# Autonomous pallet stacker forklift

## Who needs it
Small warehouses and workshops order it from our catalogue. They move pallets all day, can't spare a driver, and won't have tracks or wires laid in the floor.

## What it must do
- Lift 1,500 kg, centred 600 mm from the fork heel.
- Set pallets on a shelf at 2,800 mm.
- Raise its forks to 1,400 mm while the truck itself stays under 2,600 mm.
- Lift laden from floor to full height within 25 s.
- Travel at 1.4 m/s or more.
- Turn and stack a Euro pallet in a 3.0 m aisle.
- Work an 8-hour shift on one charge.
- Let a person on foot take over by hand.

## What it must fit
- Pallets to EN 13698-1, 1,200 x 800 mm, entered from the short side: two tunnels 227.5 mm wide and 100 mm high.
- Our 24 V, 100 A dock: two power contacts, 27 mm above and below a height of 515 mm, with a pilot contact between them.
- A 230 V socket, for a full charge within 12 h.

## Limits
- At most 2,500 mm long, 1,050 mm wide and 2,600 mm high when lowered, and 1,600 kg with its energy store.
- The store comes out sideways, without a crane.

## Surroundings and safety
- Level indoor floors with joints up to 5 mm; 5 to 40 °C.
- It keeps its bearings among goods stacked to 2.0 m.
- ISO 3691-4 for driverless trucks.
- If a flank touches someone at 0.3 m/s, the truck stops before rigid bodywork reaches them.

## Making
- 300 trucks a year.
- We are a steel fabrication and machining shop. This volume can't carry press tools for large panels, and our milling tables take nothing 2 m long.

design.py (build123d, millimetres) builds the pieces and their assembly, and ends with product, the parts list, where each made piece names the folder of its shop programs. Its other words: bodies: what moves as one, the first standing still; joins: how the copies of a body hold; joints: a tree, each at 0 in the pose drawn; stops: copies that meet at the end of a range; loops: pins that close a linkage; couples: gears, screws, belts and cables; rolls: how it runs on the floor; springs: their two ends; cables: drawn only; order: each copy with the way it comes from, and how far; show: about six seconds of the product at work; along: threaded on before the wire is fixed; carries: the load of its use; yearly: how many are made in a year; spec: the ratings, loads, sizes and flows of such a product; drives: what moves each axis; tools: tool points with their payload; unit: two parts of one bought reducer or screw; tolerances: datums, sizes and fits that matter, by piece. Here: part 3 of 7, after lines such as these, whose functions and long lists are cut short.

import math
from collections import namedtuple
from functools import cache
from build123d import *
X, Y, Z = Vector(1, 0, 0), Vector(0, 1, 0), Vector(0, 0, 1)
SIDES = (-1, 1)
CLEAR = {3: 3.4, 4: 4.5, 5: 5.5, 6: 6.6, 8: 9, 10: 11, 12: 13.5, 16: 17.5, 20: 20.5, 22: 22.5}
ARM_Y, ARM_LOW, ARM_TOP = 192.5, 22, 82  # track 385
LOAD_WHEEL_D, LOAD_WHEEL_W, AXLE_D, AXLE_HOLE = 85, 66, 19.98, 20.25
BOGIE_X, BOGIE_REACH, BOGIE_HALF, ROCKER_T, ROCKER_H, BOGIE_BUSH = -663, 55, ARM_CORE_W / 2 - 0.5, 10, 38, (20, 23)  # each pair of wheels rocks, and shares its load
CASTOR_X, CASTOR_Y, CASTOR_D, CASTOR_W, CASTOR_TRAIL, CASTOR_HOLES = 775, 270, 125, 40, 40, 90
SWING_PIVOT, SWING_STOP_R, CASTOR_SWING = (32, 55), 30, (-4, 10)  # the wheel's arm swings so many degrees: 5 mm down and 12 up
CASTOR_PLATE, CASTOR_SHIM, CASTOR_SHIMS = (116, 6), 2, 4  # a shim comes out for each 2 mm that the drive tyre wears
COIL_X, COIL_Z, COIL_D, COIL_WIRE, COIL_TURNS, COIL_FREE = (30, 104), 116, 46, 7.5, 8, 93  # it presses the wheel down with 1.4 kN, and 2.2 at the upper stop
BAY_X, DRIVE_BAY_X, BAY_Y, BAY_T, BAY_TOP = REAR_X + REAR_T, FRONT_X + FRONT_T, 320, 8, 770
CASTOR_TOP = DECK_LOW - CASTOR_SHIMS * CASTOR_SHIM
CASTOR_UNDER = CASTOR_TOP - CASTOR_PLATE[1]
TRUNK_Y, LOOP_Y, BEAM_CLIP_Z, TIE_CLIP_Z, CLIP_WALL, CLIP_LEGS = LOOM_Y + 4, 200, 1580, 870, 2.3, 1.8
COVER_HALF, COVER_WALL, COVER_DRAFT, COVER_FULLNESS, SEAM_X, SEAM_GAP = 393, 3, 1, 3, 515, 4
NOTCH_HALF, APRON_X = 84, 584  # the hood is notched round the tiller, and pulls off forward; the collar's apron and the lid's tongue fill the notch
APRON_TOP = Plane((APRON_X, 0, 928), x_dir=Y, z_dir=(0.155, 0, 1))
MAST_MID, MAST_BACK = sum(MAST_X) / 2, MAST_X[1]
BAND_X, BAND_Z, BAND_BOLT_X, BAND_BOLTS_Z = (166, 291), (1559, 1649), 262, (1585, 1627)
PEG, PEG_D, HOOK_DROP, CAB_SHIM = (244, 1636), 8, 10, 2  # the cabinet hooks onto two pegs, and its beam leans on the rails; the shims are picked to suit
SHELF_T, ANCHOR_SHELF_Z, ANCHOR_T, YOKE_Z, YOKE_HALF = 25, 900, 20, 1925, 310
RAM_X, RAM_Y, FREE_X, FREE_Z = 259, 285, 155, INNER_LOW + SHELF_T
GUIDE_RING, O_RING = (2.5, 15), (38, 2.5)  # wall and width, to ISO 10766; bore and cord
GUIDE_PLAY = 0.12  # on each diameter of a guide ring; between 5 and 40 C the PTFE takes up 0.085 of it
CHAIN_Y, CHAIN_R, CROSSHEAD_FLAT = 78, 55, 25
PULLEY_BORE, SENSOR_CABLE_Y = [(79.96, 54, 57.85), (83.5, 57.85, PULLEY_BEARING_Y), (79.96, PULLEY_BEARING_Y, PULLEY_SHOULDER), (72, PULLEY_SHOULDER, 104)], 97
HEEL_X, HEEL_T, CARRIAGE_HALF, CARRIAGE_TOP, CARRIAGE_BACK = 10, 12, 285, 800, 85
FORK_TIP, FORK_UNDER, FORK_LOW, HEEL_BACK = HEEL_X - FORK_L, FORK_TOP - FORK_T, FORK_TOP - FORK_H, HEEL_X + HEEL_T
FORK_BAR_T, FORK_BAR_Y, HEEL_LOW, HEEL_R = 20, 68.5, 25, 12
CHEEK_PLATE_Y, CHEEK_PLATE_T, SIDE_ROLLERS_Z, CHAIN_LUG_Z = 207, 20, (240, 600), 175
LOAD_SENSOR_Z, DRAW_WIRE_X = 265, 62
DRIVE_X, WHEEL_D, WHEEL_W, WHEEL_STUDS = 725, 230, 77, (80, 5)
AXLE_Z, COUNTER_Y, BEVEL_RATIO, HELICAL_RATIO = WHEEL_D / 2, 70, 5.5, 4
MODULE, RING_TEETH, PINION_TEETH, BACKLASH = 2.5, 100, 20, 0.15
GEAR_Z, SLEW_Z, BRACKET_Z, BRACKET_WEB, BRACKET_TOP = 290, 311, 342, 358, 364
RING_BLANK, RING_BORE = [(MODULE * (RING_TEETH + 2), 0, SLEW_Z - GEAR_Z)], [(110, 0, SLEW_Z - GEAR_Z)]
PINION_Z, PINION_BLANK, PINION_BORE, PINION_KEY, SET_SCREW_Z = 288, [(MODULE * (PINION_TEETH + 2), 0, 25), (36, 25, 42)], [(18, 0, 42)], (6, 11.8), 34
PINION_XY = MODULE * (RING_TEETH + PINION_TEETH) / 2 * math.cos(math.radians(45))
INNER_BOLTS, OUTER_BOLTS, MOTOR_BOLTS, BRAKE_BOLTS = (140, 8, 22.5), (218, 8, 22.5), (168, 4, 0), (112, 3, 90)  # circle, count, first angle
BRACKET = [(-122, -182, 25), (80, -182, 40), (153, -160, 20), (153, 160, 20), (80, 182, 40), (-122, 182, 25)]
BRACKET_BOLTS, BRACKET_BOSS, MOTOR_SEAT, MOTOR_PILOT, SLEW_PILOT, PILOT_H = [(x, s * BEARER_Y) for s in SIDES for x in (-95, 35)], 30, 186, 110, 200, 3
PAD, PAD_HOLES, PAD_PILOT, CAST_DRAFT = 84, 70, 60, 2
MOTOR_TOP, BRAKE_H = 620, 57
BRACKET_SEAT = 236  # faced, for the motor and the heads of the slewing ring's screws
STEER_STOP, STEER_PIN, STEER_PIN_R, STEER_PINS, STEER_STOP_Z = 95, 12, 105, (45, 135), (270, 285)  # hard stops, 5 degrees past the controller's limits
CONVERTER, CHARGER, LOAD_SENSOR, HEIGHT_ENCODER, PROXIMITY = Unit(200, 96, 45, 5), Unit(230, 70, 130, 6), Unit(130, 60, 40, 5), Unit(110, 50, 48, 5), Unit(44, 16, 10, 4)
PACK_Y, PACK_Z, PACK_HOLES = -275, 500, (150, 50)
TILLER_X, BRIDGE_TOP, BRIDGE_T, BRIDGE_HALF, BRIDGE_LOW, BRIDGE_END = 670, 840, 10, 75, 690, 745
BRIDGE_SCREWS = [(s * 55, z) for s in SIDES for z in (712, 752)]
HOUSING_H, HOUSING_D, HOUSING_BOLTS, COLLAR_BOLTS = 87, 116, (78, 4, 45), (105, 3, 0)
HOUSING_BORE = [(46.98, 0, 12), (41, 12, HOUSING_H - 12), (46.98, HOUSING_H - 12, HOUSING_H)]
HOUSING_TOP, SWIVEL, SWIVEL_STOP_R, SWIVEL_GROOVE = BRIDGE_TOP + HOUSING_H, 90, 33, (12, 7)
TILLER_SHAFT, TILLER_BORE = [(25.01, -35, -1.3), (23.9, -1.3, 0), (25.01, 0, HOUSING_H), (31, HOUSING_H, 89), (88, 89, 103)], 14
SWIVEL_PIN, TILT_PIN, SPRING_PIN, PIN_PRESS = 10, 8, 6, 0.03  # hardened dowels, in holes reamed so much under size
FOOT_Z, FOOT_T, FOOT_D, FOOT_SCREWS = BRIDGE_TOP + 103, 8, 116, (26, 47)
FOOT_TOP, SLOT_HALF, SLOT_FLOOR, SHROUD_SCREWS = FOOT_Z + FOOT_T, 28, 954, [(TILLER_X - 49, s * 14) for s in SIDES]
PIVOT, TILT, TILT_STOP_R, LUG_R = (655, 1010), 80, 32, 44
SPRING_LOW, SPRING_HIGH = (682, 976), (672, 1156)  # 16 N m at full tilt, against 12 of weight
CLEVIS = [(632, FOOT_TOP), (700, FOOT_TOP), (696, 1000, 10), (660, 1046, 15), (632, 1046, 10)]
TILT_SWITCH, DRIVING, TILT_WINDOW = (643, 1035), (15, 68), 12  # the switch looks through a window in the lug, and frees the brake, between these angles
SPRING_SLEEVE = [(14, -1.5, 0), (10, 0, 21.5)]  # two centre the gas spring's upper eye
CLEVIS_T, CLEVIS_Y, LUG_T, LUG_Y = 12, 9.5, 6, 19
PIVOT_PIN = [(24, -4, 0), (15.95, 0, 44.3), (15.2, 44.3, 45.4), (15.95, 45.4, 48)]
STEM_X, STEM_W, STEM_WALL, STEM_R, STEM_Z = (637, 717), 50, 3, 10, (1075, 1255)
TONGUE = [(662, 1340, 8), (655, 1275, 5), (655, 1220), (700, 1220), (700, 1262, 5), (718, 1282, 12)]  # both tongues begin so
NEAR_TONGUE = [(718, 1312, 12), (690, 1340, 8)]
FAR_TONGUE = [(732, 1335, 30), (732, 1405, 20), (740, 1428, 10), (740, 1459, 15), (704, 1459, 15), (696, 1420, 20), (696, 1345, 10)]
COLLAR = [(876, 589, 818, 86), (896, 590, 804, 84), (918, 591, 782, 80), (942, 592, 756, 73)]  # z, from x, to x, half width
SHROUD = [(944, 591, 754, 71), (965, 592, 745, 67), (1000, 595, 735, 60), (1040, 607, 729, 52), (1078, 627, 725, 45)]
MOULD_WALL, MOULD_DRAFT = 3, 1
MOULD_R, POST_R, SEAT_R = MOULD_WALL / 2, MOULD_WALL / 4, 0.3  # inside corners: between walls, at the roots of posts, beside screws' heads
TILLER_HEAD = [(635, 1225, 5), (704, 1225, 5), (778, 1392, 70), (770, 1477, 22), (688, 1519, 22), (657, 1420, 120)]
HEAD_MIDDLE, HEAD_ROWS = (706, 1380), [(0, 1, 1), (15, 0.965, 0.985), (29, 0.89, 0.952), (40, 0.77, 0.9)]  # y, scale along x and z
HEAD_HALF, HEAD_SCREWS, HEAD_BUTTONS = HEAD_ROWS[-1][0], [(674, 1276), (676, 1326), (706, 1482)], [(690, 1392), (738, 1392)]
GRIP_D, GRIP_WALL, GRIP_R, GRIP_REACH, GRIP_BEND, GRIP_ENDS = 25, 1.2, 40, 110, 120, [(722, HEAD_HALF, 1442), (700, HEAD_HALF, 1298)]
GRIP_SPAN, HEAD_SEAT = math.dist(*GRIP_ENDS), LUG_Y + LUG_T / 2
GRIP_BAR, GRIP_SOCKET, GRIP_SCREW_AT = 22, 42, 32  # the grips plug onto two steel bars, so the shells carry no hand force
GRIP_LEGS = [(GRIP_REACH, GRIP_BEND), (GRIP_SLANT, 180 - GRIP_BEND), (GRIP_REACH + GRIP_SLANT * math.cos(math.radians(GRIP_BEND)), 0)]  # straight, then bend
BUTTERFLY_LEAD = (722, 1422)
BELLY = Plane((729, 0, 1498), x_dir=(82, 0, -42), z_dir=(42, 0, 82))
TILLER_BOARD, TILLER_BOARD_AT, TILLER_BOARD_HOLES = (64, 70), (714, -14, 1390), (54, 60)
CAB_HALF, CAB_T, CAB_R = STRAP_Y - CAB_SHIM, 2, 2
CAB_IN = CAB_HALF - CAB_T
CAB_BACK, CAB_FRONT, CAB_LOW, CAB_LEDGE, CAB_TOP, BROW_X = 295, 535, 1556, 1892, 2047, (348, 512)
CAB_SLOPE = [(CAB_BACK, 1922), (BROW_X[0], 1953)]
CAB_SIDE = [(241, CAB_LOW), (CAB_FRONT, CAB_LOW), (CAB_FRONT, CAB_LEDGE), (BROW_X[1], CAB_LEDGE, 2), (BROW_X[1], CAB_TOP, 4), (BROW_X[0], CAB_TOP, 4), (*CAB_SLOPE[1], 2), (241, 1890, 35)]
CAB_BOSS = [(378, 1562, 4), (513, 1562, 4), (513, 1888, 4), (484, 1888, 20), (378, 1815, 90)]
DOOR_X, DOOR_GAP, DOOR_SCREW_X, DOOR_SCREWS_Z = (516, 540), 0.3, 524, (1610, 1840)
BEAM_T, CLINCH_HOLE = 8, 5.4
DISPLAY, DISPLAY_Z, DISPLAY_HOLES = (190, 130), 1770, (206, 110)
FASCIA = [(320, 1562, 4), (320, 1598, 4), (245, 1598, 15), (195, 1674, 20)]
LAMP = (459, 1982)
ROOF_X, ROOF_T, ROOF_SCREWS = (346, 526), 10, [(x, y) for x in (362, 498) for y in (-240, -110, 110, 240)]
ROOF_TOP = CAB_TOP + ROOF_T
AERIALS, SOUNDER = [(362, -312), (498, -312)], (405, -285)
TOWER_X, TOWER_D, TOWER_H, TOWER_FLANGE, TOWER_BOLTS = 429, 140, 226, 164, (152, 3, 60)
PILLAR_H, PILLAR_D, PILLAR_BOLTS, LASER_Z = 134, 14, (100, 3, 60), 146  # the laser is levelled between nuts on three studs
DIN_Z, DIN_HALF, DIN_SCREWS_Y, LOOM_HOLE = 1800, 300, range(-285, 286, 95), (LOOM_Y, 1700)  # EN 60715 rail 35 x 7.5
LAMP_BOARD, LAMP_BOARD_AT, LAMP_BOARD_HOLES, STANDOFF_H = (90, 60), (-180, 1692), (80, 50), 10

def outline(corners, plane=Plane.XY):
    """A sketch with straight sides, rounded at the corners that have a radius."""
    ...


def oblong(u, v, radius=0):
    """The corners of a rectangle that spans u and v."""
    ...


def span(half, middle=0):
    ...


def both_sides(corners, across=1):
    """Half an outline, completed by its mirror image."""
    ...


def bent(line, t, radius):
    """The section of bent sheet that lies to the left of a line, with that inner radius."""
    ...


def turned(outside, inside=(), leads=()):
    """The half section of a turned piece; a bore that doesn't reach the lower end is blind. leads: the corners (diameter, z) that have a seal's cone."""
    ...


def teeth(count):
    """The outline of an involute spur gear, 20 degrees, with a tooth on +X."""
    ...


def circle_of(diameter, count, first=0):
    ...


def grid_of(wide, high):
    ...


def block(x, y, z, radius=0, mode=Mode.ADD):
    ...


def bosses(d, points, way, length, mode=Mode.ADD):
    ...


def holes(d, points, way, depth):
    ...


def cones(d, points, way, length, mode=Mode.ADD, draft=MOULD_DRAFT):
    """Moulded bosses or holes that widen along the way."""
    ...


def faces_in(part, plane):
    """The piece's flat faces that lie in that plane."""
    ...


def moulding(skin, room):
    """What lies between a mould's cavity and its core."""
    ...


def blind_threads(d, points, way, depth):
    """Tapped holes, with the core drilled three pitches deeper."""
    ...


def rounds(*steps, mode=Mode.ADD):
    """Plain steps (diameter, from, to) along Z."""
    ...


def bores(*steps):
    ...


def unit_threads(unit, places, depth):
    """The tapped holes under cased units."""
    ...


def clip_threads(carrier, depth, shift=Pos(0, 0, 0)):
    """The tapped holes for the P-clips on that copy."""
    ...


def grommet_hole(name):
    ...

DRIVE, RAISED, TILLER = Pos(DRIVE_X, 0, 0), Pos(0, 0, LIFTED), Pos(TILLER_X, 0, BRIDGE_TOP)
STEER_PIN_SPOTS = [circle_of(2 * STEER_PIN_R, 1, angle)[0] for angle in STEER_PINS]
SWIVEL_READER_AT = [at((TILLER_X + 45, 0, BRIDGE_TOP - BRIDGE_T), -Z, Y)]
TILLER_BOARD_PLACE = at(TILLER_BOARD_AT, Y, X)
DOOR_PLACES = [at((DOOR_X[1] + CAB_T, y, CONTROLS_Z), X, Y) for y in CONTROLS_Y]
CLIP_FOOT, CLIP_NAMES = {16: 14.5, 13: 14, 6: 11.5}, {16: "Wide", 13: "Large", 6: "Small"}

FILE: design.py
def make_chain_lug():
    ear = FREE_X - CHAIN_R + 21
    with BuildPart() as lug:
        half = [(CARRIAGE_BACK, CHAIN_Y - 21, 8), (ear, CHAIN_Y - 21, 15), (ear, CHAIN_Y + 26, 15), (CARRIAGE_BACK, ARM_Y - FORK_BAR_Y - FORK_BAR_T / 2), (HEEL_BACK, ARM_Y - FORK_BAR_Y - FORK_BAR_T / 2)]
        extrude(outline(both_sides(half), Plane.XY.offset(CHAIN_LUG_Z)), ANCHOR_T, dir=Z)
        holes(CLEAR[16], [(FREE_X - CHAIN_R, s * CHAIN_Y, CHAIN_LUG_Z) for s in SIDES], Z, ANCHOR_T)
        holes(15, [(58, s * 92, CHAIN_LUG_Z) for s in SIDES], Z, ANCHOR_T)  # ways of the fork-tip cables
        blind_threads(4, [(DRAW_WIRE_X, 0, CHAIN_LUG_Z)], Z, 8)  # for the stud at the draw wire's end
    return lug.part


# ---------------------------------------------------------------- Drive unit
def bracket_blank(stock=0):
    """The drive bracket as cast, with that stock on its underside and on its seats."""
    with BuildPart() as blank:
        web = outline(BRACKET, Plane.XY.offset(BRACKET_Z))
        extrude(web, BRACKET_WEB - BRACKET_Z, taper=CAST_DRAFT)
        if stock:
            extrude(web, -stock, taper=-CAST_DRAFT)
        with BuildSketch(Plane.XY.offset(BRACKET_WEB)) as seats:
            Circle(BRACKET_SEAT / 2)
            with Locations(*[(PINION_XY, s * PINION_XY) for s in SIDES]):
                RectangleRounded(PAD, PAD, 10)
            fillet([v for v in seats.vertices() if abs(v.Y) > 1 and math.isclose(math.hypot(v.X, v.Y), BRACKET_SEAT / 2)], 10)
            with Locations(*BRACKET_BOLTS):
                Circle(BRACKET_BOSS / 2)
        extrude(amount=BRACKET_TOP - BRACKET_WEB + stock, taper=2 * CAST_DRAFT)
        web_top = blank.faces().filter_by(Plane.XY).filter_by_position(Axis.Z, BRACKET_WEB - 0.1, BRACKET_WEB + 0.1)[0]
        fillet([edge for wire in web_top.inner_wires() for edge in wire.edges()], 2.2)
    return blank.part


def make_drive_bracket():
    high = BRACKET_TOP - BRACKET_Z
    pads = [Vector(PINION_XY, s * PINION_XY, BRACKET_Z) for s in SIDES]
    with BuildPart() as bracket:
        add(bracket_blank())
        bores((MOTOR_PILOT, BRACKET_Z, BRACKET_TOP), (SLEW_PILOT, BRACKET_Z, BRACKET_Z + PILOT_H))
        holes(PAD_PILOT, pads, Z, high)
        holes(6, [pad + spot for pad in pads for spot in grid_of(PAD_HOLES, PAD_HOLES)], Z, high)
        for d, spots in ((8, circle_of(*MOTOR_BOLTS)), (CLEAR[8], circle_of(*OUTER_BOLTS)), (CLEAR[12], BRACKET_BOLTS)):
            holes(d, [(x, y, BRACKET_Z) for x, y in spots], Z, high)
    return bracket.part


def make_ring_gear():
    with BuildPart() as gear:
        extrude(teeth(RING_TEETH), SLEW_Z - GEAR_Z, dir=Z)
        revolve(turned(RING_BLANK, RING_BORE), Axis.Z, mode=Mode.INTERSECT)
        holes(CLEAR[8], [(x, y, 0) for x, y in circle_of(*INNER_BOLTS)], Z, SLEW_Z - GEAR_Z)
        holes(STEER_PIN - PIN_PRESS, [(x, y, 0) for x, y in STEER_PIN_SPOTS], Z, SLEW_Z - GEAR_Z)
    return gear.part


def make_steering_pinion():
    (_, _, face), (hub, _, top) = PINION_BLANK
    with BuildPart() as pinion:
        extrude(teeth(PINION_TEETH), top, dir=Z)
        revolve(turned(PINION_BLANK, PINION_BORE), Axis.Z, mode=Mode.INTERSECT)
        block((0, PINION_KEY[1]), span(PINION_KEY[0] / 2), (0, top), mode=Mode.SUBTRACT)  # keyway to DIN 6885
        holes(6, [(0, 0, SET_SCREW_Z)], Y, hub)
    return pinion.part


# ---------------------------------------------------------------- Tiller
def make_tiller_bridge():
    with BuildPart() as bridge:
        side = bent([(BRIDGE_END, BRIDGE_TOP), (DRIVE_BAY_X, BRIDGE_TOP), (DRIVE_BAY_X, BRIDGE_LOW)], BRIDGE_T, 12)
        extrude(outline(side, Plane.XZ), BRIDGE_HALF, both=True)
        holes(42, [TILLER.position], -Z, BRIDGE_T)
        holes(CLEAR[8], [TILLER.position + spot for spot in circle_of(*HOUSING_BOLTS)], -Z, BRIDGE_T)
        holes(CLEAR[10], [(DRIVE_BAY_X, y, z) for y, z in BRIDGE_SCREWS], X, BRIDGE_T)
        unit_threads(PROXIMITY, SWIVEL_READER_AT, BRIDGE_T)
    return bridge.part


def swivel_groove_angle():
    """Half the arc of the groove in which the stop pin runs."""
    return SWIVEL - math.degrees((SWIVEL_GROOVE[0] - SWIVEL_PIN) / 2 / SWIVEL_STOP_R)


def make_tiller_housing():
    with BuildPart() as housing:
        revolve(turned([(HOUSING_D, 0, HOUSING_H)], HOUSING_BORE), Axis.Z)
        blind_threads(8, [(x, y, 0) for x, y in circle_of(*HOUSING_BOLTS)], Z, 18)
        blind_threads(4, [(x, y, HOUSING_H) for x, y in circle_of(*COLLAR_BOLTS)], -Z, 11)
        with BuildSketch(Plane.XY.offset(HOUSING_H)):
            SlotArc(Edge.make_circle(SWIVEL_STOP_R, start_angle=180 - swivel_groove_angle(), end_angle=180 + swivel_groove_angle()), SWIVEL_GROOVE[0])
        extrude(amount=-SWIVEL_GROOVE[1], mode=Mode.SUBTRACT)
    return housing.part


def make_tiller_shaft():
    low, (_, under, top) = TILLER_SHAFT[0][1], TILLER_SHAFT[-1]
    with BuildPart() as shaft:
        revolve(turned(TILLER_SHAFT, [(TILLER_BORE, low, top)]), Axis.Z)
        holes(6, [(x, y, top) for x, y in grid_of(*FOOT_SCREWS)], -Z, top - under)
        holes(SWIVEL_PIN - PIN_PRESS, [(-SWIVEL_STOP_R, 0, top)], -Z, top - under)
    return shaft.part


def make_tiller_foot_plate():
    with BuildPart() as plate:
        bosses(FOOT_D, [(TILLER_X, 0, FOOT_Z)], Z, FOOT_T)
        holes(TILLER_BORE + 4, [(TILLER_X, 0, FOOT_Z)], Z, FOOT_T)
        holes(CLEAR[6], [(TILLER_X + x, y, FOOT_Z) for x, y in grid_of(*FOOT_SCREWS)], Z, FOOT_T)
        holes(4, [(x, y, FOOT_Z) for x, y in SHROUD_SCREWS], Z, FOOT_T)
    return plate.part


def make_tiller_clevis():
    with BuildPart() as clevis:
        extrude(outline(CLEVIS, Plane.XZ), CLEVIS_T / 2, both=True)
        for d, (x, z) in ((18, PIVOT), (SPRING_PIN + 0.2, SPRING_LOW), (TILT_PIN - PIN_PRESS, (PIVOT[0], PIVOT[1] - TILT_STOP_R)), (8, TILT_SWITCH)):
            holes(d, [(x, -CLEVIS_T / 2, z)], Y, CLEVIS_T)
    return clevis.part

def make_tiller_lug():
    back, front, mouth = STEM_X[0] + STEM_R + 1 - PIVOT[0], STEM_X[1] - STEM_R - 1 - PIVOT[0], STEM_Z[0] - PIVOT[1]
    play = math.degrees(0.5 / TILT_STOP_R)
    seen = Vector(TILT_SWITCH) - PIVOT
    upright, round_end = seen.get_angle(X), math.degrees(TILT_WINDOW / 2 / seen.length)
    with BuildPart() as lug:
        with BuildSketch(Plane.XZ):
            Circle(LUG_R)
            Polygon((back, 0), (LUG_R - 4, 0), (front, mouth), (front, mouth + 40), (back, mouth + 40), align=None)
            SlotArc(Edge.make_circle(TILT_STOP_R, start_angle=270 + play, end_angle=270 + TILT - play), 9, mode=Mode.SUBTRACT)  # the stop pin runs here
            SlotArc(Edge.make_circle(seen.length, start_angle=upright + DRIVING[0] + round_end, end_angle=upright + DRIVING[1] - round_end), TILT_WINDOW, mode=Mode.SUBTRACT)
        extrude(amount=LUG_T / 2, both=True)
        holes(16.25, [(0, -LUG_T / 2, 0)], Y, LUG_T)
    return lug.part


def make_pivot_pin():
    with BuildPart() as pin:
        revolve(turned(PIVOT_PIN), Axis.Z)
    return pin.part


def make_tiller_stem():
    with BuildPart() as stem:
        block(STEM_X, span(STEM_W / 2), STEM_Z, STEM_R)
        block((STEM_X[0] + STEM_WALL, STEM_X[1] - STEM_WALL), span(STEM_W / 2 - STEM_WALL), STEM_Z, STEM_R - STEM_WALL, Mode.SUBTRACT)
        holes(SPRING_SLEEVE[1][0] + 0.1, [(SPRING_HIGH[0], -STEM_W / 2, SPRING_HIGH[1])], Y, STEM_W)
    return stem.part


def make_spring_sleeve():
    with BuildPart() as sleeve:
        revolve(turned(SPRING_SLEEVE), Axis.Z)
        bores((SPRING_PIN - PIN_PRESS, SPRING_SLEEVE[0][1], SPRING_SLEEVE[1][2]))
    return sleeve.part


def tongue(top, bars):
    with BuildPart() as plate:
        extrude(outline(TONGUE + top, Plane.XZ), LUG_T / 2, both=True)
        holes(5, [(x, -LUG_T / 2, z) for x, z in HEAD_SCREWS[:2]], Y, LUG_T)
        holes(GRIP_BAR + 0.3, [(x, -LUG_T / 2, z) for x, _, z in bars], Y, LUG_T)
    return plate.part


def make_near_tongue():
    return tongue(NEAR_TONGUE, GRIP_ENDS[1:])


def make_far_tongue():
    return tongue(FAR_TONGUE, GRIP_ENDS)


def make_grip_bar():
    with BuildPart() as bar:
        rounds((GRIP_BAR, *span(HEAD_HALF + GRIP_SOCKET)))
        blind_threads(5, [(GRIP_BAR / 2, 0, s * (HEAD_HALF + GRIP_SCREW_AT)) for s in SIDES], -X, 10.5)
    return bar.part


def ovals(rows, wall=0):
    """Level oval sections through rows (z, from x, to x, half width)."""
    sections = []
    for z, x0, x1, half in rows:
        points = [((x0 + x1) / 2 + ((x1 - x0) / 2 - wall) * u, (half - wall) * v, z) for u, v in circle_of(2, 16)]
        sections.append(Face(Wire([Edge.make_spline(points, periodic=True, parameters=list(range(17)))])))
    return sections


def apron(wall):
    """The collar's square rear, flush with the hood."""
    with BuildPart() as block_behind:
        plan = oblong((APRON_X + wall, TILLER_X + 25), span(NOTCH_HALF - SEAM_GAP - wall), 6 - wall)
        extrude(outline(plan, Plane.XY.offset(COLLAR[0][0] - wall)), HOUSING_H, taper=MOULD_DRAFT)
        split(bisect_by=APRON_TOP.offset(-wall), keep=Keep.BOTTOM)
        if wall:
            fillet(faces_in(block_behind, APRON_TOP.offset(-wall)).edges(), MOULD_R)
    return block_behind.part


def collar_sides():
    """The collar's outside, and the room under it."""
    top = COLLAR[-1][0]
    screws = [Vector(TILLER_X + x, y, HOUSING_TOP) for x, y in circle_of(*COLLAR_BOLTS)]
    with BuildPart() as skin:
        loft(ovals(COLLAR))
        add(apron(0))
        fillet(faces_in(skin, APRON_TOP).edges().sort_by(SortBy.LENGTH)[-1], MOULD_R)
        cones(7.6, [p + MOULD_WALL * Z for p in screws], Z, top - HOUSING_TOP, Mode.SUBTRACT)
        fillet(faces_in(skin, Plane.XY.offset(HOUSING_TOP + MOULD_WALL)).edges(), SEAT_R)
    with BuildPart() as room:
        loft(ovals([(z - MOULD_WALL, x0, x1 + 1, half) for z, x0, x1, half in COLLAR], MOULD_WALL))
        cones(12, screws, Z, top - HOUSING_TOP, Mode.SUBTRACT)
        fillet(faces_in(room, Plane.XY.offset(top - MOULD_WALL)).edges(), MOULD_R)
        add(apron(MOULD_WALL))
        bosses(CLEAR[4], screws, Z, MOULD_WALL)
        bosses(TILLER_SHAFT[-1][0] + 3, [(TILLER_X, 0, top)], -Z, MOULD_WALL + 1)
    return skin.part, room.part


def make_tiller_collar():
    return moulding(*collar_sides())


def tiller_slot(wall):
    """The slot in which the tiller tilts; with a wall, what lines it too."""
    with BuildPart() as slot:
        extrude(outline(oblong(span(100, TILLER_X), span(SLOT_HALF + wall)), Plane.XY.offset(SLOT_FLOOR - wall)), SHROUD[-1][0] - SHROUD[0][0], taper=-MOULD_DRAFT)
        fillet(slot.edges().group_by(Axis.Z)[0].sort_by(SortBy.LENGTH)[-2:], MOULD_R + wall)
    return slot.part


def shroud_sides():
    """Two hollow cheeks on a floor, with the tiller's slot between them."""
    low, top = SHROUD[0][0], SHROUD[-1][0]
    with BuildPart() as skin:
        loft(ovals(SHROUD))
        add(tiller_slot(0), mode=Mode.SUBTRACT)
    with BuildPart() as room:
        loft(ovals([*SHROUD[:-1], (top - MOULD_WALL, SHROUD[-1][1] - 2, SHROUD[-1][2] + 2, SHROUD[-1][3] + 1)], MOULD_WALL))
        add(tiller_slot(MOULD_WALL), mode=Mode.SUBTRACT)
        oval, rim = room.faces().sort_by(SortBy.AREA)[-1], room.faces().sort_by(Axis.Z)[0]
        corners = [edge for face in room.faces() - [oval, rim] for edge in face.edges() if edge in oval.edges()]
        fillet(corners + faces_in(room, Plane.XY.offset(top - MOULD_WALL)).edges(), MOULD_R)
        block((min(CLEVIS)[0] - 5, max(CLEVIS)[0] + 6), span(SLOT_HALF - 3), (low, SLOT_FLOOR), 3)
        for x, y in ((span(20, TILLER_X), (s * (SLOT_HALF - 5), s * (SLOT_HALF + 6))) for s in SIDES):  # windows for the foot's screws
            extrude(outline(oblong(x, sorted(y)), Plane.XY.offset(low)), 19, taper=3)
    return skin.part, room.part


def make_tiller_shroud():
    with BuildPart() as shroud:
        add(moulding(*shroud_sides()))
        holes(25, [(PIVOT[0], -100, PIVOT[1])], Y, 200)
        holes(9, [(PIVOT[0], 0, PIVOT[1] - TILT_STOP_R)], Y, 100)  # the stop pin goes in here
        holes(CLEAR[4], [(x, y, SLOT_FLOOR) for x, y in SHROUD_SCREWS], -Z, MOULD_WALL)
    return shroud.part


def head_sections(wall):
    """Sections through the far half of the tiller head, from its middle outward."""
    (x, z), sections = HEAD_MIDDLE, []
    for y, along, up in HEAD_ROWS:
        along, up = along - wall / 48, up - wall / 115
        corners = [(x + (u - x) * along, z + (v - z) * up, r * along) for u, v, r in TILLER_HEAD]
        sections.append(outline(corners, Plane.XZ.offset(-(y * (1 - wall / HEAD_HALF) if y else -wall / 3))))
    return sections


@cache
def far_head_sides():
    seats = [Vector(x, HEAD_SEAT, z) for x, z in HEAD_SCREWS]
    with BuildPart() as skin:
        loft(head_sections(0))
        cones(9.5, [p + MOULD_WALL * Y for p in seats], Y, HEAD_HALF, Mode.SUBTRACT)
        fillet(faces_in(skin, Plane.XZ.offset(-HEAD_SEAT - MOULD_WALL)).edges(), SEAT_R)
    with BuildPart() as room:
        loft(head_sections(MOULD_WALL))
        cones(14, seats, Y, HEAD_HALF, Mode.SUBTRACT)
        fillet(faces_in(room, Plane.XZ.offset(MOULD_WALL - HEAD_HALF)).edges(), MOULD_R)
        bosses(CLEAR[5], seats, Y, MOULD_WALL)
        bosses(GRIP_BAR + 1.5, GRIP_ENDS, -Y, MOULD_WALL + 1)
        bosses(4, [(BUTTERFLY_LEAD[0], HEAD_HALF, BUTTERFLY_LEAD[1])], -Y, MOULD_WALL + 1)
        bosses(16, [(x, HEAD_HALF, z) for x, z in HEAD_BUTTONS], -Y, MOULD_WALL + 1)
        mouth = [(-1, STEM_Z[1] + 3), (HEAD_HALF + 1, STEM_Z[1] + 0.5), (HEAD_HALF + 1, STEM_Z[1] - 33), (-1, STEM_Z[1] - 36)]
        extrude(outline(mouth, Plane.YZ.offset(STEM_X[0] - 10)), 105, dir=X)
        extrude(outline(oblong(span(16), span(12)), Plane(BELLY.origin, x_dir=BELLY.x_dir, z_dir=Y)), HEAD_SEAT + 0.5, taper=3)  # the belly switch's neck
    return skin.part, room.part


def near_head_sides():
    """The far half mirrored, with posts for the board."""
    skin, far_room = (side.mirror(Plane.XZ) for side in far_head_sides())
    posts = [(TILLER_BOARD_PLACE * Pos(u, v)).position for u, v in grid_of(*TILLER_BOARD_HOLES)]
    with BuildPart() as room:
        add(far_room)
        cones(5.6, posts, -Y, HEAD_HALF, Mode.SUBTRACT, 0.6)
        floor = faces_in(room, Plane.XZ.offset(HEAD_HALF - MOULD_WALL))
        fillet([floor.edges().sort_by_distance(post)[0] for post in posts], POST_R)
        cones(2.4, posts, -Y, 11, draft=-0.6)
    return skin, room.part


def make_far_head_shell():
    return moulding(*far_head_sides())


def make_near_head_shell():
    return moulding(*near_head_sides())


def make_grip():
    with BuildPart() as grip:
        with BuildLine() as path:
            point, way = Vector(), X
            for length, angle in GRIP_LEGS:
                leg = Line(point, point + way * length)
                leg = JernArc(leg @ 1, way, GRIP_R, angle) if angle else leg
                point, way = leg @ 1, leg % 1
        with BuildSketch(Plane.YZ):
            Circle(GRIP_D / 2)
            Circle(GRIP_D / 2 - GRIP_WALL, mode=Mode.SUBTRACT)
        sweep(path=path.wire())
        for y, way in ((0, -Y), (GRIP_SPAN, Y)):
            holes(CLEAR[5], [(GRIP_SCREW_AT, y, 0)], way, GRIP_D)
    return grip.part


def bare_board(size, spots):
    with BuildPart() as board:
        block(span(size[0] / 2), span(size[1] / 2), (0, 1.6))
        holes(3.2, [(x, y, 0) for x, y in grid_of(*spots)], Z, 1.6)
    return board.part


def make_tiller_board():
    return bare_board(TILLER_BOARD, TILLER_BOARD_HOLES)


def make_lamp_board():
    return bare_board(LAMP_BOARD, LAMP_BOARD_HOLES)


# ---------------------------------------------------------------- Cabinet
def hook(play):
    """The slot by which the cabinet is pushed onto its peg and let down."""
    (x, z), r = PEG, PEG_D / 2 + play
    with BuildSketch(Plane.XZ) as slot:
        with Locations((x, z - HOOK_DROP / 2)):
            SlotCenterToCenter(HOOK_DROP, 2 * r, rotation=90)
        with Locations((x, z - HOOK_DROP)):
            Rectangle(x - MAST_BACK, 2 * r, align=(Align.MAX, Align.CENTER))
    return slot.sketch


def make_cabinet_side():
    with BuildPart() as side:
        extrude(outline(CAB_SIDE, Plane.XZ), CAB_T / 2, both=True)
        extrude(hook(2), CAB_T, both=True, mode=Mode.SUBTRACT)
        for d, spots in ((CLEAR[8], [(BAND_BOLT_X, z) for z in BAND_BOLTS_Z]), (CLEAR[22], [LAMP]), (CLINCH_HOLE, [(DOOR_SCREW_X, z) for z in DOOR_SCREWS_Z])):
            holes(d, [(x, -CAB_T / 2, z) for x, z in spots], Y, CAB_T)
    return side.part


def make_cabinet_doubler():
    with BuildPart() as doubler:
        extrude(outline(CAB_BOSS, Plane.XZ), CAB_T / 2, both=True)
    return doubler.part


def make_cabinet_back():
    with BuildPart() as back:
        line = [(BROW_X[0] + 24, CAB_TOP), (BROW_X[0], CAB_TOP), *CAB_SLOPE[::-1], (CAB_BACK, CAB_LOW), (CAB_FRONT, CAB_LOW)]
        extrude(outline(bent(line, CAB_T, CAB_R), Plane.XZ), CAB_IN, both=True)
        holes(CLINCH_HOLE, [(x, y, CAB_TOP) for x, y in ROOF_SCREWS[:4]], -Z, CAB_T)
        holes(CLEAR[6], [(*AERIALS[0], CAB_TOP)], -Z, CAB_T)
        grommet_hole("Grommet")
        holes(CLINCH_HOLE, [(CAB_BACK, y, DIN_Z) for y in DIN_SCREWS_Y], X, CAB_T)
        holes(CLEAR[3], [(CAB_BACK, LAMP_BOARD_AT[0] + u, LAMP_BOARD_AT[1] + v) for u, v in grid_of(*LAMP_BOARD_HOLES)], X, CAB_T)
    return back.part


def make_cabinet_brow():
    with BuildPart() as brow:
        line = [(CAB_FRONT, CAB_LEDGE), (BROW_X[1], CAB_LEDGE), (BROW_X[1], CAB_TOP), (BROW_X[1] - 24, CAB_TOP)]
        extrude(outline(bent(line, CAB_T, CAB_R), Plane.XZ), CAB_IN, both=True)
        holes(CLINCH_HOLE, [(x, y, CAB_TOP) for x, y in ROOF_SCREWS[4:]], -Z, CAB_T)
        holes(CLEAR[6], [(*AERIALS[1], CAB_TOP)], -Z, CAB_T)
    return brow.part


def make_cabinet_beam():
    with BuildPart() as beam:
        plan = bent([(MAST_BACK, -CAB_IN), (CAB_BACK, -CAB_IN), (CAB_BACK, CAB_IN), (MAST_BACK, CAB_IN)], BEAM_T, 10)
        extrude(outline(plan, Plane.XY.offset(BAND_Z[0] + 6)), BAND_Z[1] - BAND_Z[0] - 6, dir=Z)
        holes(8, [(BAND_BOLT_X, -CAB_IN, z) for z in BAND_BOLTS_Z], Y, 2 * CAB_IN)
        extrude(hook(0.15), CAB_IN, both=True, mode=Mode.SUBTRACT)
        clip_threads("Cabinet beam-1", BEAM_T)
    return beam.part


def make_cabinet_door():
    back, face = DOOR_X
    half, low, top, corner = CAB_HALF + CAB_T + DOOR_GAP, CAB_LOW - CAB_T - DOOR_GAP, CAB_LEDGE + CAB_T + DOOR_GAP, CAB_T + CAB_R + 1
    with BuildPart() as door:
        extrude(outline(bent([(back, -half), (face, -half), (face, half), (back, half)], CAB_T, CAB_R), Plane.XY.offset(low + corner)), top - low - 2 * corner, dir=Z)
        extrude(outline(bent([(back, low), (face, low), (face, top), (back, top)], CAB_T, CAB_R), Plane.XZ), half - corner, both=True)
        extrude(outline(oblong(span(DISPLAY[0] / 2 + 0.5), span(DISPLAY[1] / 2 + 0.5, DISPLAY_Z), 2), Plane.YZ.offset(face)), CAB_T, dir=-X, mode=Mode.SUBTRACT)
        holes(CLEAR[4], [(face, y, DISPLAY_Z + z) for y, z in grid_of(*DISPLAY_HOLES)], -X, CAB_T)
        holes(CLEAR[22], [place.position for place in DOOR_PLACES], -X, 2 * CAB_T)  # 22 mm controls to IEC 60947-5-1
        holes(5.2, [(DOOR_SCREW_X, -half, z) for z in DOOR_SCREWS_Z], Y, 2 * half)
    return door.part


def make_console_fascia():
    with BuildPart() as fascia:  # the controls clamp it to the door
        extrude(outline(both_sides(FASCIA, 0), Plane.YZ.offset(DOOR_X[1])), CAB_T, dir=X)
        holes(CLEAR[22], [place.position for place in DOOR_PLACES], -X, CAB_T)
    return fascia.part


def make_cabinet_roof():
    with BuildPart() as roof:
        block(ROOF_X, span(CAB_HALF + 2), (CAB_TOP, ROOF_TOP), 6)
        under_tower = [(TOWER_X + x, y) for x, y in circle_of(*TOWER_BOLTS)]
        under_pillars = [(TOWER_X + x, y) for x, y in circle_of(*PILLAR_BOLTS)]
        for d, spots in ((5.2, ROOF_SCREWS), (4, under_tower), (CLEAR[6], under_pillars), (CLEAR[22], [SOUNDER, (TOWER_X, 0)]), (8, AERIALS)):
            holes(d, [(x, y, CAB_TOP) for x, y in spots], Z, ROOF_T)
    return roof.part


def make_laser_pillar():
    with BuildPart() as pillar:
        rounds((PILLAR_D, 0, PILLAR_H))
        blind_threads(6, [(0, 0, 0)], Z, 13)
        blind_threads(6, [(0, 0, PILLAR_H)], -Z, 13)
    return pillar.part


def tower_sides():
    foot, flange = TOWER_D / 2, TOWER_FLANGE / 2
    neck = foot - TOWER_H * math.tan(math.radians(MOULD_DRAFT))
    with BuildPart() as skin:
        revolve(outline([(0, 0), (flange, 0), (flange, MOULD_WALL), (foot, MOULD_WALL, 1), (neck, TOWER_H, 28), (0, TOWER_H)], Plane.XZ), Axis.Z)
        extrude(outline(oblong((0, foot), span(10)), Plane.XY.offset(TOWER_H - 28)), 30, taper=-3, mode=Mode.SUBTRACT)  # the laser's plug shows here
    with BuildPart() as room:
        revolve(outline([(0, 0), (foot - MOULD_WALL, 0), (neck - MOULD_WALL, TOWER_H - MOULD_WALL, 25), (34, TOWER_H - MOULD_WALL), (34, TOWER_H), (0, TOWER_H)], Plane.XZ), Axis.Z)
        bosses(5.2, [(x, y, 0) for x, y in circle_of(*TOWER_BOLTS)], Z, MOULD_WALL)
    return skin.part, room.part


def make_tower():
    return moulding(*tower_sides())


# ---------------------------------------------------------------- Standard parts
CAP_HEAD = {3: (5.5, 2.5), 4: (7, 3), 5: (8.5, 4), 6: (10, 5), 8: (13, 6), 10: (16, 8), 12: (18, 10), 16: (24, 14)}  # head, key
WIDE_WASHER = {5: (5.3, 15, 1), 6: (6.4, 18, 1.6), 8: (8.4, 24, 2)}  # ISO 7093
# DIN 471: thickness, lug, band, plier hole, width of a lug, groove, gap
CIRCLIP = {16: (1, 3.7, 2.2, 1.7, 3.4, 15.2, 3.3), 25: (1.2, 4.4, 3, 2, 4, 23.9, 4.2), 35: (1.5, 5.6, 3.9, 2.5, 5.0, 33, 5.0)}
BORE_CIRCLIP = (2.5, 8.5, 7, 3, PULLEY_BORE[1][0], 10)  # DIN 472 80 x 2.5: thickness, lug, band, plier hole, groove, gap


def hexagon(flats, low, high, mode=Mode.ADD):
    extrude(outline(circle_of(flats / math.cos(math.pi / 6), 6), Plane.XY.offset(low)), high - low, dir=Z, mode=mode)


@cache
def make_cap_screw(d, length):
    head, key = CAP_HEAD[d]
    with BuildPart() as screw:
        rounds((d, -length, 0), (head, 0, d))
        hexagon(key, 0.45 * d, d, Mode.SUBTRACT)
    return screw.part


@cache
def make_button_screw(d, length):
    r, high = {4: 3.8, 5: 4.75, 6: 5.25, 8: 7}[d], 0.55 * d
    with BuildPart() as screw:
        revolve(outline([(0, -length), (d / 2, -length), (d / 2, 0), (r, 0), (r, 0.15 * high), (0.8 * r, 0.65 * high), (0.4 * r, high), (0, high)], Plane.XZ), Axis.Z)
        hexagon(0.6 * d, 0.3 * high, high, Mode.SUBTRACT)
    return screw.part


def make_tapping_screw(d, length):
    with BuildPart() as screw:
        rounds((d, -length, 0), (1.9 * d, 0, 0.8 * d))
    return screw.part


def make_hex_bolt(length):
    with BuildPart() as bolt:
        rounds((8, -length, 0))
        hexagon(13, 0, 5.3)
    return bolt.part


def make_nut(d, flats, high):
    with BuildPart() as nut:
        hexagon(flats, 0, high)
        bores((d, 0, high))
    return nut.part


def make_clinch_nut():
    with BuildPart() as nut:
        rounds((CLINCH_HOLE, -0.9, 0), (7.9, 0, 2))
        bores((4, -0.9, 2))
    return nut.part


def make_pin(d, low, high):
    with BuildPart() as pin:
        rounds((d, low, high))
    return pin.part


def make_ring(bore, outside, high):
    """A washer, bush, seal or bearing ring."""
    with BuildPart() as ring:
        rounds((outside, 0, high))
        bores((bore, 0, high))
    return ring.part


def make_circlip(shaft):
    thick, lug, band, eye, lug_wide, groove, gap = CIRCLIP[shaft]
    inner, across = groove / 2, (gap + lug_wide) / 2
    with BuildPart() as clip:
        with BuildSketch() as flat:
            with Locations((0, 0.2 * band)):
                Circle(inner + 0.8 * band)
            with Locations(*[(s * across, -0.6 * inner) for s in SIDES]):
                Rectangle(lug_wide, inner + lug, align=(Align.CENTER, Align.MAX))
            Circle(inner + lug, mode=Mode.INTERSECT)
            Circle(inner, mode=Mode.SUBTRACT)
            Rectangle(gap, inner + 2 * lug, align=(Align.CENTER, Align.MAX), mode=Mode.SUBTRACT)
            fillet(flat.vertices(), 0.15 * band)
            with Locations(*[(s * across, -math.sqrt((inner + lug - eye) ** 2 - across ** 2)) for s in SIDES]):
                Circle(eye / 2, mode=Mode.SUBTRACT)
        extrude(amount=thick)
    return clip.part


def make_bore_circlip():
    thick, lug, band, eye, groove, gap = BORE_CIRCLIP
    outer, across = groove / 2, gap / 2 + eye
    with BuildPart() as clip:
        with BuildSketch():
            Circle(outer)
            with Locations((0, -0.2 * band)):
                Circle(outer - 0.8 * band, mode=Mode.SUBTRACT)
            with Locations((0, -outer)):
                RectangleRounded(gap + 4 * eye, 2 * lug, 0.2 * band)
            Circle(outer, mode=Mode.INTERSECT)
            Rectangle(gap, groove, align=(Align.CENTER, Align.MAX), mode=Mode.SUBTRACT)
            with Locations(*[(s * across, lug - eye - outer) for s in SIDES]):
                Circle(eye / 2, mode=Mode.SUBTRACT)
        extrude(amount=thick)
    return clip.part


def race(d, wide, low=0):
    """The line between a bearing's rings; the row of balls is drawn as a ridge on the inner one."""
    return [(d / 2, low), (d / 2, low + wide / 2 - 4), (d / 2 + 4, low + wide / 2), (d / 2, low + wide / 2 + 4), (d / 2, low + wide)]


def make_inner_ring(bore, d, wide):
    with BuildPart() as ring:
        revolve(outline([(bore / 2, 0), *race(d, wide), (bore / 2, wide)], Plane.XZ), Axis.Z)
    return ring.part


def make_outer_ring(d, outside, wide):
    with BuildPart() as ring:
        revolve(outline([(outside / 2, 0, 1.5), *race(d + 0.06, wide), (outside / 2, wide, 1.5)], Plane.XZ), Axis.Z)
    return ring.part


def make_standoff():
    with BuildPart() as standoff:
        hexagon(5.5, -STANDOFF_H, 0)
        rounds((3, -STANDOFF_H - 5, -STANDOFF_H))
        bores((3, -7, 0))
    return standoff.part


def make_grommet(hole, bore, thick):
    lip = 2.2
    with BuildPart() as grommet:
        rounds((hole + 7, 0, lip), (hole + 7, -thick - lip, -thick))
        fillet(grommet.edges(), 0.4 * lip)
        rounds((hole, -thick, 0))
        bores((bore, -thick - lip, lip))
        fillet(grommet.edges().filter_by(GeomType.CIRCLE).filter_by(lambda e: abs(e.radius - bore / 2) < 0.01), 0.2 * lip)
    return grommet.part


def make_edge_trim(wide, high, radius, thick):
    """A rubber channel, laid round a duct's edge."""
    wall, lip = 1.2, 3
    with BuildPart() as trim:
        for z in ((0, wall), (-thick - wall, -thick)):
            block(span(wide / 2 + lip), span(high / 2 + lip), z, radius + lip)
        block(span(wide / 2), span(high / 2), (-thick, 0), radius)
        block(span(wide / 2 - wall), span(high / 2 - wall), (-thick - wall, wall), radius - wall, Mode.SUBTRACT)
    return trim.part


def make_p_clip(d, band=0.8, wide=12):
    high, end, upper = d / 2 + CLIP_WALL, CLIP_FOOT[d] + 6, CLIP_LEGS - band / 2
    loop, bend = high - band / 2, 1.5 + band / 2
    fall = math.asin((high - upper - bend) / (loop + bend))
    knee = (loop + bend) * math.cos(fall)
    with BuildPart() as clip:
        with BuildLine(Plane.XZ) as path:
            Line((end, band / 2), (0, band / 2))
            CenterArc((0, high), loop, -90, -270 - math.degrees(fall))
            CenterArc((knee, upper + bend), bend, 180 - math.degrees(fall), 90 + math.degrees(fall))
            Line((knee, upper), (end, upper))
        sweep(outline(oblong(span(wide / 2), (0, band)), Plane.YZ.offset(end)), path=path.line)
        holes(5.3, [(CLIP_FOOT[d], 0, 0)], Z, 5)
        fillet(clip.edges().filter_by(Axis.Z).group_by(Axis.X)[-1], 0.4 * wide)
    return clip.part


def make_p_clip_liner(d, band=0.8, wide=12):
    run, arc = {6: (4, 275), 13: (6.21, 290), 16: (7, 294)}[d]
    with BuildPart() as liner:
        with BuildSketch(Plane.YZ) as channel:
            add(outline(oblong(span(wide / 2 + 1.2), (-band, CLIP_WALL))))
            add(outline(oblong(span(wide / 2 + 0.05), (-0.05, band + 0.05))), mode=Mode.SUBTRACT)
            add(outline(oblong(span(wide / 2 - 2), (-1.1, 0.1))), mode=Mode.SUBTRACT)
        extrude(amount=run)
        revolve(channel.sketch, Axis((0, 0, d / 2 + CLIP_WALL), Y), arc)
        split(bisect_by=Plane.XY)
    return liner.part


def make_rod_seal(bore, wide=5, high=7):
    """A U-cup as fitted, with its heel on z = 0 and its lips toward +Z. Free, each lip stands out 0.6 more: 19% of squeeze."""
    inner_lip = [(0.3, 1), (0.12, 1), (0, 0.82), (0.05, 0.4), (0.02, 0.06), (0.07, 0)]
    shares = inner_lip + [(1 - u, v) for u, v in reversed(inner_lip)]
    with BuildPart() as seal:
        revolve(outline([((bore + wide) / 2, 0.55 * high, 0.1 * wide), *[(bore / 2 + u * wide, v * high) for u, v in shares]], Plane.XZ), Axis.Z)
    return seal.part


def make_guide_ring(bore):
    wall, wide = GUIDE_RING
    with BuildPart() as ring:  # split, so that it springs into its groove
        add(make_ring(bore + GUIDE_PLAY, bore + 2 * wall - GUIDE_PLAY, wide))
        block((0, bore), span(1), (0, wide), mode=Mode.SUBTRACT)
    return ring.part


def make_o_ring(bore, cord):
    with BuildPart() as ring:
        Torus((bore + cord) / 2, cord / 2)
    return ring.part


# ---------------------------------------------------------------- Bought wheels and drives
def make_load_wheel():
    with BuildPart() as wheel:
        revolve(outline(both_sides([(21, 19), (23.5, 19), (23.5, LOAD_WHEEL_W / 2), (LOAD_WHEEL_D / 2, LOAD_WHEEL_W / 2, 4)]), Plane.XZ), Axis.Z)
    return wheel.part


def make_load_wheel_bearings():
    end = BOGIE_HALF - ROCKER_T
    with BuildPart() as bearings:  # two 6204 and their spacers
        rounds((28, -end, end), (46.94, -33, -19.03), (46.94, 19.03, 33))
        bores((20, -end, end))
    return bearings.part


def make_castor_plate():
    with BuildPart() as plate:
        block(span(CASTOR_PLATE[0] / 2), span(CASTOR_PLATE[0] / 2), (CASTOR_UNDER, CASTOR_TOP), 10)
        rounds((80, 158, CASTOR_UNDER), (24, 146, 158), (40, 141, 146))
        holes(CLEAR[10], [(x, y, CASTOR_TOP) for x, y in grid_of(CASTOR_HOLES, CASTOR_HOLES)], -Z, CASTOR_PLATE[1])
    return plate.part


def make_castor_fork():
    (x, z), wall = SWING_PIVOT, COIL_X[1] + 6
    with BuildPart() as fork:
        extrude(outline([(-25, 150), (30, 150), (wall, COIL_Z + 22), (wall, COIL_Z - 22), (x + 14, z - 15, 10), (x - 14, z - 15, 10)], Plane.XZ), 33, both=True)
        block((-CASTOR_D, COIL_X[1]), span(28.1), (0, 150), mode=Mode.SUBTRACT)
        rounds((86, 146.05, 157.97))
        bores((24.06, 140, 160))
        bosses(12, [(x, -33, z), (x, -33, z + SWING_STOP_R)], Y, 66)  # the arm's pivot and its stop
        bosses(22, [(COIL_X[1], 0, COIL_Z)], -X, 6)
    return fork.part


def make_castor_arm():
    (x, z), seat = SWING_PIVOT, COIL_X[0]
    with BuildPart() as arm:  # a bell crank from the wheel to the spring
        side = [(-CASTOR_TRAIL - 16, 47, 14), (x + 16, z - 14, 12), (x + 16, 98), (seat, 98), (seat, COIL_Z + 21), (seat - 14, COIL_Z + 21), (4, 85, 20), (-CASTOR_TRAIL - 16, 78, 14)]
        extrude(outline(side, Plane.XZ), 28, both=True)
        block((-CASTOR_D, seat - 8), span(22), (0, 150), mode=Mode.SUBTRACT)
        block(span(CASTOR_D), span(22), (0, 98), mode=Mode.SUBTRACT)
        bosses(15, [(-CASTOR_TRAIL, -32, CASTOR_D / 2)], Y, 64)
        bosses(22, [(seat, 0, COIL_Z)], X, 6)
        holes(12.06, [(x, -28, z)], Y, 56)
        with BuildSketch(Plane((x, 0, z), x_dir=X, z_dir=-Y)):  # the stop runs in this slot
            SlotArc(Edge.make_circle(SWING_STOP_R, start_angle=90.2 + CASTOR_SWING[0], end_angle=89.8 + CASTOR_SWING[1]), 12.2)
        extrude(amount=28, both=True, mode=Mode.SUBTRACT)
    return arm.part


def make_castor_spring():
    fitted = COIL_X[1] - COIL_X[0]
    with BuildPart() as spring:
        with BuildLine():
            coil = Helix(fitted / COIL_TURNS, fitted, (COIL_D - COIL_WIRE) / 2)
        with BuildSketch(Plane(coil @ 0, z_dir=coil % 0)):
            Circle(COIL_WIRE / 2)
        sweep(path=coil, is_frenet=True)
        split(bisect_by=Plane.XY)  # ground ends
        split(bisect_by=Plane.XY.offset(fitted), keep=Keep.BOTTOM)
    return spring.part


def make_castor_wheel():
    with BuildPart() as wheel:
        half = [(7.53, 21.9), (22, 21.9), (24, 6), (45, 6), (47, CASTOR_W / 2), (CASTOR_D / 2, CASTOR_W / 2, 4)]
        revolve(outline(both_sides(half), Plane.XZ), Axis.Z)
    return wheel.part


def make_drive_tyre():
    with BuildPart() as tyre:
        revolve(outline(both_sides([(95, WHEEL_W / 2), (WHEEL_D / 2, WHEEL_W / 2 - 2, 6)]), Plane.XZ), Axis.Z)
    return tyre.part


def make_drive_wheel_rim():
    with BuildPart() as rim:
        rounds((190, -WHEEL_W / 2, WHEEL_W / 2))
        bores((170, -22, WHEEL_W), (150, -WHEEL_W, -32), (45.1, -32, -22))
        holes(13, [(x, y, -32) for x, y in circle_of(*WHEEL_STUDS)], Z, 10)
    return rim.part


def make_gearbox_housing():
    with BuildPart() as housing:
        rounds((176, 238, GEAR_Z), (MOTOR_PILOT - 0.05, GEAR_Z, GEAR_Z + 27))
        bosses(128, [(0, COUNTER_Y, 238)], Z, GEAR_Z - 242)
        bosses(172, [(0, 43, AXLE_Z)], Y, 52)
        extrude(outline([(-58, AXLE_Z), (58, AXLE_Z), (48, 240), (-48, 240)], Plane.XZ.offset(-43)), 60, dir=Y)
        bosses(90, [(0, -8, AXLE_Z)], Y, 51)
        for d, y, deep in ((156, 46, 42), (68, -8, 54)):  # crown wheel's room, bearing seat
            holes(d, [(0, y, AXLE_Z)], Y, deep)
        for d, z, deep in ((116, 247, 25), (47, 200, 47), (32, 160, 40)):  # helical wheel's room, bearing seat, bevel pinion's room
            holes(d, [(0, COUNTER_Y, z)], Z, deep)
        bores((34.06, 247, GEAR_Z + 27))
        holes(8, [(x, y, GEAR_Z) for x, y in circle_of(*INNER_BOLTS)], -Z, 15)
    return housing.part


def make_gearbox_wheel_shaft():
    with BuildPart() as shaft:  # with its crown wheel, flange and studs
        revolve(outline([(0, -31), (22.5, -31), (22.5, -22), (55, -22), (55, -10), (20, -10), (20, 47), (75, 47), (75, 56), (50, 60.5), (50, 56), (0, 56)], Plane.XZ), Axis.Z)
        bosses(12, [(x, y, -22) for x, y in circle_of(*WHEEL_STUDS)], -Z, 25)
    return shaft.part


def make_gearbox_countershaft():
    with BuildPart() as shaft:  # bevel pinion below, helical wheel above
        revolve(outline([(0, 165), (9, 165), (13.5, 190), (12.5, 190), (12.5, 250), (55.8, 250), (55.8, 270), (0, 270)], Plane.XZ), Axis.Z)
    return shaft.part


def make_gearbox_input_pinion():
    with BuildPart() as pinion:
        rounds((28, 250, 273), (34, 273, 335))
        bores((20, 295, 335))
        block((0, 12.5), span(3), (295, 335), mode=Mode.SUBTRACT)
    return pinion.part


def make_slewing_inner_ring():
    spots = [(x, y, SLEW_Z + 28) for x, y in circle_of(*INNER_BOLTS)]
    with BuildPart() as ring:
        revolve(outline([(MOTOR_PILOT / 2, SLEW_Z), (89, SLEW_Z), *race(178, 25, SLEW_Z + 3)[1:], (MOTOR_PILOT / 2, SLEW_Z + 28)], Plane.XZ), Axis.Z)
        holes(CLEAR[8], spots, -Z, 28)
        holes(14, spots, -Z, 9)
    return ring.part

def make_slewing_outer_ring():
    pilot, top = SLEW_PILOT / 2 - 0.03, BRACKET_Z + PILOT_H - 0.5
    with BuildPart() as ring:
        revolve(outline([(120, SLEW_Z + 3), *race(178.06, 25, SLEW_Z + 3)[:-1], (89.03, top), (pilot, top), (pilot, BRACKET_Z), (120, BRACKET_Z)], Plane.XZ), Axis.Z)
        holes(8, [(x, y, BRACKET_Z) for x, y in circle_of(*OUTER_BOLTS)], -Z, 28)
    return ring.part


def make_traction_motor_stator():
    with BuildPart() as motor:
        rounds((MOTOR_PILOT - 0.05, BRACKET_TOP - 5, BRACKET_TOP), (MOTOR_SEAT - 2, BRACKET_TOP, BRACKET_TOP + 12), (142, BRACKET_TOP, MOTOR_TOP), (150, MOTOR_TOP - 30, MOTOR_TOP))
        rounds(*[(150, z, z + 8) for z in range(400, 580, 18)])  # cooling ribs
        block((-75, -15), (45, 92), (MOTOR_TOP - 50, MOTOR_TOP - 4), 5)  # terminal box
        bores((25.06, BRACKET_TOP - 5, MOTOR_TOP), (86, 400, 585))
        holes(6, [(x, y, MOTOR_TOP) for x, y in circle_of(*BRAKE_BOLTS)], -Z, 16)
        holes(CLEAR[8], [(x, y, BRACKET_TOP) for x, y in circle_of(*MOTOR_BOLTS)], Z, 12)
    return motor.part


def make_traction_motor_rotor():
    with BuildPart() as rotor:
        rounds((20, 295, MOTOR_TOP + 35), (25, 345, MOTOR_TOP), (85, 400.05, 584.95), (10, MOTOR_TOP, MOTOR_TOP + BRAKE_H + 15))
        for z in (300, MOTOR_TOP + 9):  # keys
            block((0, 12.5), span(3), (z, z + 20))
    return rotor.part


def make_brake_body():
    spots = [(x, y, 0) for x, y in circle_of(*BRAKE_BOLTS)]
    with BuildPart() as brake:  # flange, armature plate and coil body on three sleeves
        rounds((128, 0, 8.9), (124, 18.1, 25), (128, 25, BRAKE_H))
        bosses(10, spots, Z, 25)
        bores((38, 0, BRAKE_H))
        holes(6.4, spots, Z, BRAKE_H)
        holes(4, [(s * 34, 0, BRAKE_H) for s in SIDES], -Z, 10)
    return brake.part


def make_brake_disc():
    with BuildPart() as disc:
        rounds((98, 9, 18), (34, 9, 29))
        bores((20, 9, 29))
        block((0, 12.5), span(3), (9, 29), mode=Mode.SUBTRACT)
    return disc.part


def make_motor_encoder():
    with BuildPart() as encoder:
        rounds((78, 0, 5), (56, 5, 26))
        bores((10.5, 0, 18))
        holes(CLEAR[4], [(s * 34, 0, 0) for s in SIDES], Z, 5)
        bosses(12, [(0, 26, 16)], Y, 12)
    return encoder.part


def flanged_case(*steps):
    """A case on the bracket's square pad, with a bore for its shaft and a socket on top."""
    with BuildPart() as case:
        block(span(PAD / 2), span(PAD / 2), (0, 8), 10)
        rounds((PAD_PILOT - 0.05, -12, 0), *steps, (16, steps[-1][2], steps[-1][2] + 14))
        bores((22.06, -12, 20), (30, 20, 30))
        holes(CLEAR[6], [(x, y, 0) for x, y in grid_of(PAD_HOLES, PAD_HOLES)], Z, 8)
    return case.part


def make_steering_motor():
    return flanged_case((80, 8, 95), (70, 95, 105), (84, 105, 215), (60, 215, 240))


def make_steering_encoder():
    return flanged_case((64, 8, 40), (58, 40, 85))


def make_pinion_shaft():
    with BuildPart() as shaft:
        rounds((17.98, PINION_Z, PINION_Z + 42), (22, PINION_Z + 42, BRACKET_TOP + 21), (29, BRACKET_TOP + 20.03, BRACKET_TOP + 29.97))
        block((5.5, 12), span(3), (PINION_Z + 4, PINION_Z + 36), mode=Mode.SUBTRACT)
    return shaft.part


def make_pinion_key():
    with BuildPart() as key:
        block((5.5, 11.5), span(3), (PINION_Z + 4, PINION_Z + 36))
    return key.part


def make_gas_spring(tube):
    with BuildPart() as part:  # the eye lies at the origin, and the other half along +Z
        bosses(12, [(0, -3, 0)], Y, 6)
        block(span(4.5), span(3), (0, 16))
        rounds((15, 16, 106) if tube else (6, 16, 101))
        if tube:
            bores((6.1, 22, 106))
        holes(6.1, [(0, -3, 0)], Y, 6)
    return part.part


# ---------------------------------------------------------------- Bought hydraulics and chain ends
def make_power_pack():
    with BuildPart() as pack:  # X points away from the bulkhead
        block((0, 10), span(88), span(38))
        block((10, 150), span(58), span(38), 4)  # valve block
        block((12, 262), (-80, 62), (-278, -42), 30)  # tank; the rams take 4.8 l of it
        bosses(110, [(88, 0, -42)], Z, 4)
        bosses(124, [(88, 0, 38)], Z, 170)  # motor
        bosses(12, [(88, s * 25, 208) for s in SIDES], Z, 14)
        bosses(36, [(150, s * 28, 0) for s in SIDES], X, 50)  # coils of the lowering and the holding valve
        bosses(18, [(150, 0, 26)], X, 50)  # pressure sensor
        bosses(22, [(56, 58, 0)], Y, 31)  # elbow G3/8
        bosses(18, [(56, 78, 0)], -Z, 15)
        bosses(26, [(148, -62, -42)], Z, 3)  # filler
        holes(CLEAR[10], [(0, y, z) for y, z in grid_of(*PACK_HOLES)], X, 10)
    return pack.part
